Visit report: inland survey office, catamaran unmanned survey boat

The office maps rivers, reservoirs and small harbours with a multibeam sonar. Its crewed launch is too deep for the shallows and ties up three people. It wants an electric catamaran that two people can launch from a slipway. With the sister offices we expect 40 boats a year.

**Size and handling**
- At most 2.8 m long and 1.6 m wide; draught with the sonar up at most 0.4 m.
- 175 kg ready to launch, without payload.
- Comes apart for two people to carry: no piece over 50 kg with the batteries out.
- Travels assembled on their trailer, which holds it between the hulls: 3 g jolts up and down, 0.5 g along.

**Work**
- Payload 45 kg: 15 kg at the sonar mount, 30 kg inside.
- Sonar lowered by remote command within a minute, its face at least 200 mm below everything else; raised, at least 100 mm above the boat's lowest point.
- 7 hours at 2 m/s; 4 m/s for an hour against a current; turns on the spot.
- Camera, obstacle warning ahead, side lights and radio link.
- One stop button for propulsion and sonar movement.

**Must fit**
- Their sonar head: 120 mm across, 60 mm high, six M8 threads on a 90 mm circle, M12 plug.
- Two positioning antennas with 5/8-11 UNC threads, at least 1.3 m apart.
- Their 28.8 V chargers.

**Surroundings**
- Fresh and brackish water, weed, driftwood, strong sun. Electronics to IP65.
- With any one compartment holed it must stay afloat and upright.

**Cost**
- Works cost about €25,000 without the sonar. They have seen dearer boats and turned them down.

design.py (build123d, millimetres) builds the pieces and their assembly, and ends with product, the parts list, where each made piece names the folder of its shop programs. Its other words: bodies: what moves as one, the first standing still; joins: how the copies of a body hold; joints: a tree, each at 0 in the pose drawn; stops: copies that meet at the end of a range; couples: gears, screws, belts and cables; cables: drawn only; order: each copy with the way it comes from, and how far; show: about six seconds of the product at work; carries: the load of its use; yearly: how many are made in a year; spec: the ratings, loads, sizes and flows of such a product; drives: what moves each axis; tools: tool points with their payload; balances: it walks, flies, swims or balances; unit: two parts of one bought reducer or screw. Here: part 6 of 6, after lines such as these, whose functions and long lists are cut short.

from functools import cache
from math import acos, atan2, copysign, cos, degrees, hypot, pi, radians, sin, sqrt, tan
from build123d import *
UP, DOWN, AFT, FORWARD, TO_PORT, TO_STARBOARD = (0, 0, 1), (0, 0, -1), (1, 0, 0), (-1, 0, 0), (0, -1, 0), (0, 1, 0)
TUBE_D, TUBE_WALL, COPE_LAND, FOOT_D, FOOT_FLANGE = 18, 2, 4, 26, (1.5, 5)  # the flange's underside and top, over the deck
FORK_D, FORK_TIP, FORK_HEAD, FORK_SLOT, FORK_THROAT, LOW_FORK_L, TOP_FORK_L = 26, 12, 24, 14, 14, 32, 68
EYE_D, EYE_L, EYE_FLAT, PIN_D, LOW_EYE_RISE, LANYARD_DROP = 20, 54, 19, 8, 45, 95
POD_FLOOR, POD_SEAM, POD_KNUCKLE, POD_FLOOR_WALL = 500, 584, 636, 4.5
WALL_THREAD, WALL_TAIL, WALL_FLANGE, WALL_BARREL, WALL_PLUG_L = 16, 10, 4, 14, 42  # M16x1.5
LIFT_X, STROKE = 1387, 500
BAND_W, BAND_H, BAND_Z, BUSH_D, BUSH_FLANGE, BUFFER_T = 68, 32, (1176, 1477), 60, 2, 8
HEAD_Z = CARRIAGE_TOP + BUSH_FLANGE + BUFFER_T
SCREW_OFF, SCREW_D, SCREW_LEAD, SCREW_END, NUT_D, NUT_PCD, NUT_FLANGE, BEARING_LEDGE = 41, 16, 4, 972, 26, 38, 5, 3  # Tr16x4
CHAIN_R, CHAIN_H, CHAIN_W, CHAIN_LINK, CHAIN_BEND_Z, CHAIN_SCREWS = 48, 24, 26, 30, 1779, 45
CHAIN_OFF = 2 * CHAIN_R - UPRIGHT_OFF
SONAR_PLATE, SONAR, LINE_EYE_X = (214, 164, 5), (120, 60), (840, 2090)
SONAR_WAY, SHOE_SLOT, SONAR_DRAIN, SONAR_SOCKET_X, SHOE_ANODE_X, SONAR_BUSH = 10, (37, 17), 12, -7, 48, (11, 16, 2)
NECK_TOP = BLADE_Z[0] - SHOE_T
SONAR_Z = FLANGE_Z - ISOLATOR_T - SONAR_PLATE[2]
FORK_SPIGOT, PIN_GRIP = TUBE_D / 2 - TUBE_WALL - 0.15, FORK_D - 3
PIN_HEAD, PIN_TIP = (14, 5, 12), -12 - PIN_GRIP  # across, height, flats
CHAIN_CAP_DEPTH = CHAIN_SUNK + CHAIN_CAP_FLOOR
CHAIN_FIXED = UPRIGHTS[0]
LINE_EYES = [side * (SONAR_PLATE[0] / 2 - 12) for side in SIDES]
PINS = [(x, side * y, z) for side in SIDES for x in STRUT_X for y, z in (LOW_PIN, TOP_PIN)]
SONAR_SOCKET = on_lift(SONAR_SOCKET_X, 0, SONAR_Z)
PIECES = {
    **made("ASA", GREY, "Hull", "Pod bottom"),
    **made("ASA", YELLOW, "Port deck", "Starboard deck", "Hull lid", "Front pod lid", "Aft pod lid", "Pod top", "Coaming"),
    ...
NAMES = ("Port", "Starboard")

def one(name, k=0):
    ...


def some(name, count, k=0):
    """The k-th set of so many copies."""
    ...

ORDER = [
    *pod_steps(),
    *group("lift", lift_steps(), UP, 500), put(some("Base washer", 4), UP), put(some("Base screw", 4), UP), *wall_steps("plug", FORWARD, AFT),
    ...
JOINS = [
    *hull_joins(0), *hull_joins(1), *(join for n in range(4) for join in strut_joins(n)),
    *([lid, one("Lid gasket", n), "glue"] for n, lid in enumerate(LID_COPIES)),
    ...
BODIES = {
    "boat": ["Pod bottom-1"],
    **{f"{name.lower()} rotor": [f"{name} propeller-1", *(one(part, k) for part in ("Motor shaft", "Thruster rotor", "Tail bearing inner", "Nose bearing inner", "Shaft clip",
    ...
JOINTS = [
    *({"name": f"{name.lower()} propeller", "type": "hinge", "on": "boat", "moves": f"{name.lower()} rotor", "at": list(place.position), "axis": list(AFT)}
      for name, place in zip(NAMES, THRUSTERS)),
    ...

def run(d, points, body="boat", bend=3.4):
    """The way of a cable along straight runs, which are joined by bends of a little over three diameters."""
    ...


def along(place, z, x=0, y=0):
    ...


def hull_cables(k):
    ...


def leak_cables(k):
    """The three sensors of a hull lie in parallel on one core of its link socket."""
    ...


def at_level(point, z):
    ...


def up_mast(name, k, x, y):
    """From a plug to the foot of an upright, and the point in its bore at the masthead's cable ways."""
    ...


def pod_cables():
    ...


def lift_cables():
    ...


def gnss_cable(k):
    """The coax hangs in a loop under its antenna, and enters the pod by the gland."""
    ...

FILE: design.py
def sonar_cable():
    way_up, top = up_mast("sonar", 0, -4, 0)
    fixed, moving = LIFT_X + CHAIN_FIXED, LIFT_X + CHAIN_OFF
    boat = run(8, [*way_up, at_level(top, BAND_Z[0]), (fixed, 0, HEAD_Z - 2 * CHAIN_CAP_DEPTH), (fixed, 0, CHAIN_BEND_Z)]) + [["boat", [fixed + CHAIN_R, 0, CHAIN_BEND_Z + CHAIN_R], list(AFT)]]
    blade = run(8, [(moving, 0, CHAIN_BEND_Z), (moving, 0, 700), (LIFT_X - SONAR_WAY, 0, 500), (LIFT_X - SONAR_WAY, 0, NECK_TOP),
                    along(SONAR_SOCKET, WALL_PLUG_L)], "blade")
    return {"d": 8, "finish": "black rubber", "through": boat + blade}


def weed_line(k):
    """Shock cord that sheds weed from the sonar."""
    eye, plate = Vector(LINE_EYE_X[k], 0, POD_FLOOR - 5), Vector(LIFT_X + LINE_EYES[k], 0, SONAR_Z + SONAR_PLATE[2])
    heading = list((plate - eye).normalized())
    return {"d": 1.5, "finish": "grey rubber", "through": [["boat", list(eye), heading], ["blade", list(plate), heading]]}


def lanyard(x, y, z):
    """The wire that keeps a top pin with its strut when the boat is taken apart."""
    head, shank = Vector(x - PIN_GRIP / 2 - PIN_HEAD[1] / 2, y, z - PIN_HEAD[0] / 2), Vector(x, y + copysign(FORK_HEAD, y), z - TUBE_D / 2)
    return {"d": 1.5, "finish": "stainless steel", "through": run(1.5, [head, at_level(head, z - LANYARD_DROP), at_level(shank, z - LANYARD_DROP), shank], bend=8)}


CABLES = [*hull_cables(0), *hull_cables(1), *leak_cables(0), *leak_cables(1), *pod_cables(), *lift_cables(), gnss_cable(0), gnss_cable(1), sonar_cable(),
          weed_line(0), weed_line(1), *(lanyard(*pin) for pin in PINS[1::2])]

product = {
    "name": "Unmanned survey catamaran",
    "yearly": 40,
    "pieces": PIECES,
    "bodies": BODIES,
    "joins": JOINS,
    "joints": JOINTS,
    "stops": [{"joint": "lift", "at": 0, "between": ["Slide bush-3", "Buffer-3"]}, {"joint": "lift", "at": -STROKE, "between": ["Mid band-1", "Buffer-1"]}],
    "couples": [{"follows": "lift screw", "drive": "lift", "ratio": 360 / SCREW_LEAD, "between": ["Lead screw-1", "Lead nut-1"], "unit": True}],
    "drives": [
        *({"joint": f"{name.lower()} propeller", "by": [one("Thruster stator", k), one("Thruster rotor", k)], "rated": 3.6, "peak": 5.4, "speed": 24000}
          for k, name in enumerate(NAMES)),
        # The lift's peak is what 3.6 A gives, to which the controller holds it by a shunt. It has no brake: the screw's lead angle of 5.2 degrees locks it
        {"joint": "lift", "by": ["Lift motor-1", "Lift motor shaft-1"], "rated": 750, "peak": 900, "speed": 20, "brake": True},
    ],
    "tools": [{"on": "Sonar plate-1", "at": [LIFT_X, 0, SONAR_Z], "payload_kg": 15}],
    "carries": [{"on": some("Pod rail", 2), "newtons": 300}],  # of the 45 kg payload, 15 hang on the lift and 30 stand in the pod
    "balances": True,  # it floats
    # Rails: 28.8 V, 45 A from each of a hull's two packs: a 50 A fuse at its plug, two single cores of 10 mm2 (105 C), and another 50 A fuse in the block.
    #        28.8 V, 90 A in each hull: fuse block, cores of 16 mm2, contactor, drive, thruster plug, lead of 3 x 10 mm2, stator (60 A rated, 90 A at its peak).
    #        28.8 V, 10 A fuse in each hull: blue button, link cable, the board's diodes and 7.5 A fuse, then its lift driver (3.6 A), its two modules and the converter.
    #        12 V, 12 A from the converter, on 2 x 1.5 mm2 to two electronic fuses. Each load has an output and a lead of its own, and their limits add up to 11 A:
    #              fore: computer 3 A, sonar 4 A (on the hybrid socket's 6 A poles), receiver 0.5 A, inertial unit 0.5 A;
    #              aft: radio 1 A, hub 0.5 A, camera 1 A and radar 0.5 A (on two of their sockets' 1.5 A poles).
    #        12 V, 0.5 A from the board's module: side lights, limit sensors and the lift's reversing relay.
    #        5 V, 0.5 A from the board's module: controller, RS-232 driver, control receiver, the lift motor's encoder and the leak sensors.
    # The computer steers: it commands the board over RS-232, reads sonar, receiver and inertial unit, and reaches radio, camera and radar through the hub.
    # Each link cable also carries its drive's throttle, its leak alarm and its contactor's coil, which the blue button's second pole interrupts.
    # The stop button breaks the supply of both coils and of the lift driver. The thrusters have no encoders, and no drive has a brake coil.
    "cables": CABLES,
    "order": ORDER,
    "show": [
        {"move": {"port propeller": 720, "starboard propeller": -720}, "seconds": 1, "steady": True},  # ahead
        {"move": {"lift": -STROKE, "port propeller": 2160, "starboard propeller": -2160}, "seconds": 2, "steady": True},  # the sonar goes down
        {"move": {"port propeller": 3600, "starboard propeller": -1440}, "seconds": 1.5, "steady": True},  # a turn to starboard
        {"move": {"lift": 0, "port propeller": 4680, "starboard propeller": -2520}, "seconds": 2, "steady": True},
    ],
    "spec": {"size": [2500, 1420, None], "grams": 175000, "volts": 28.8, "ip": 65},
}
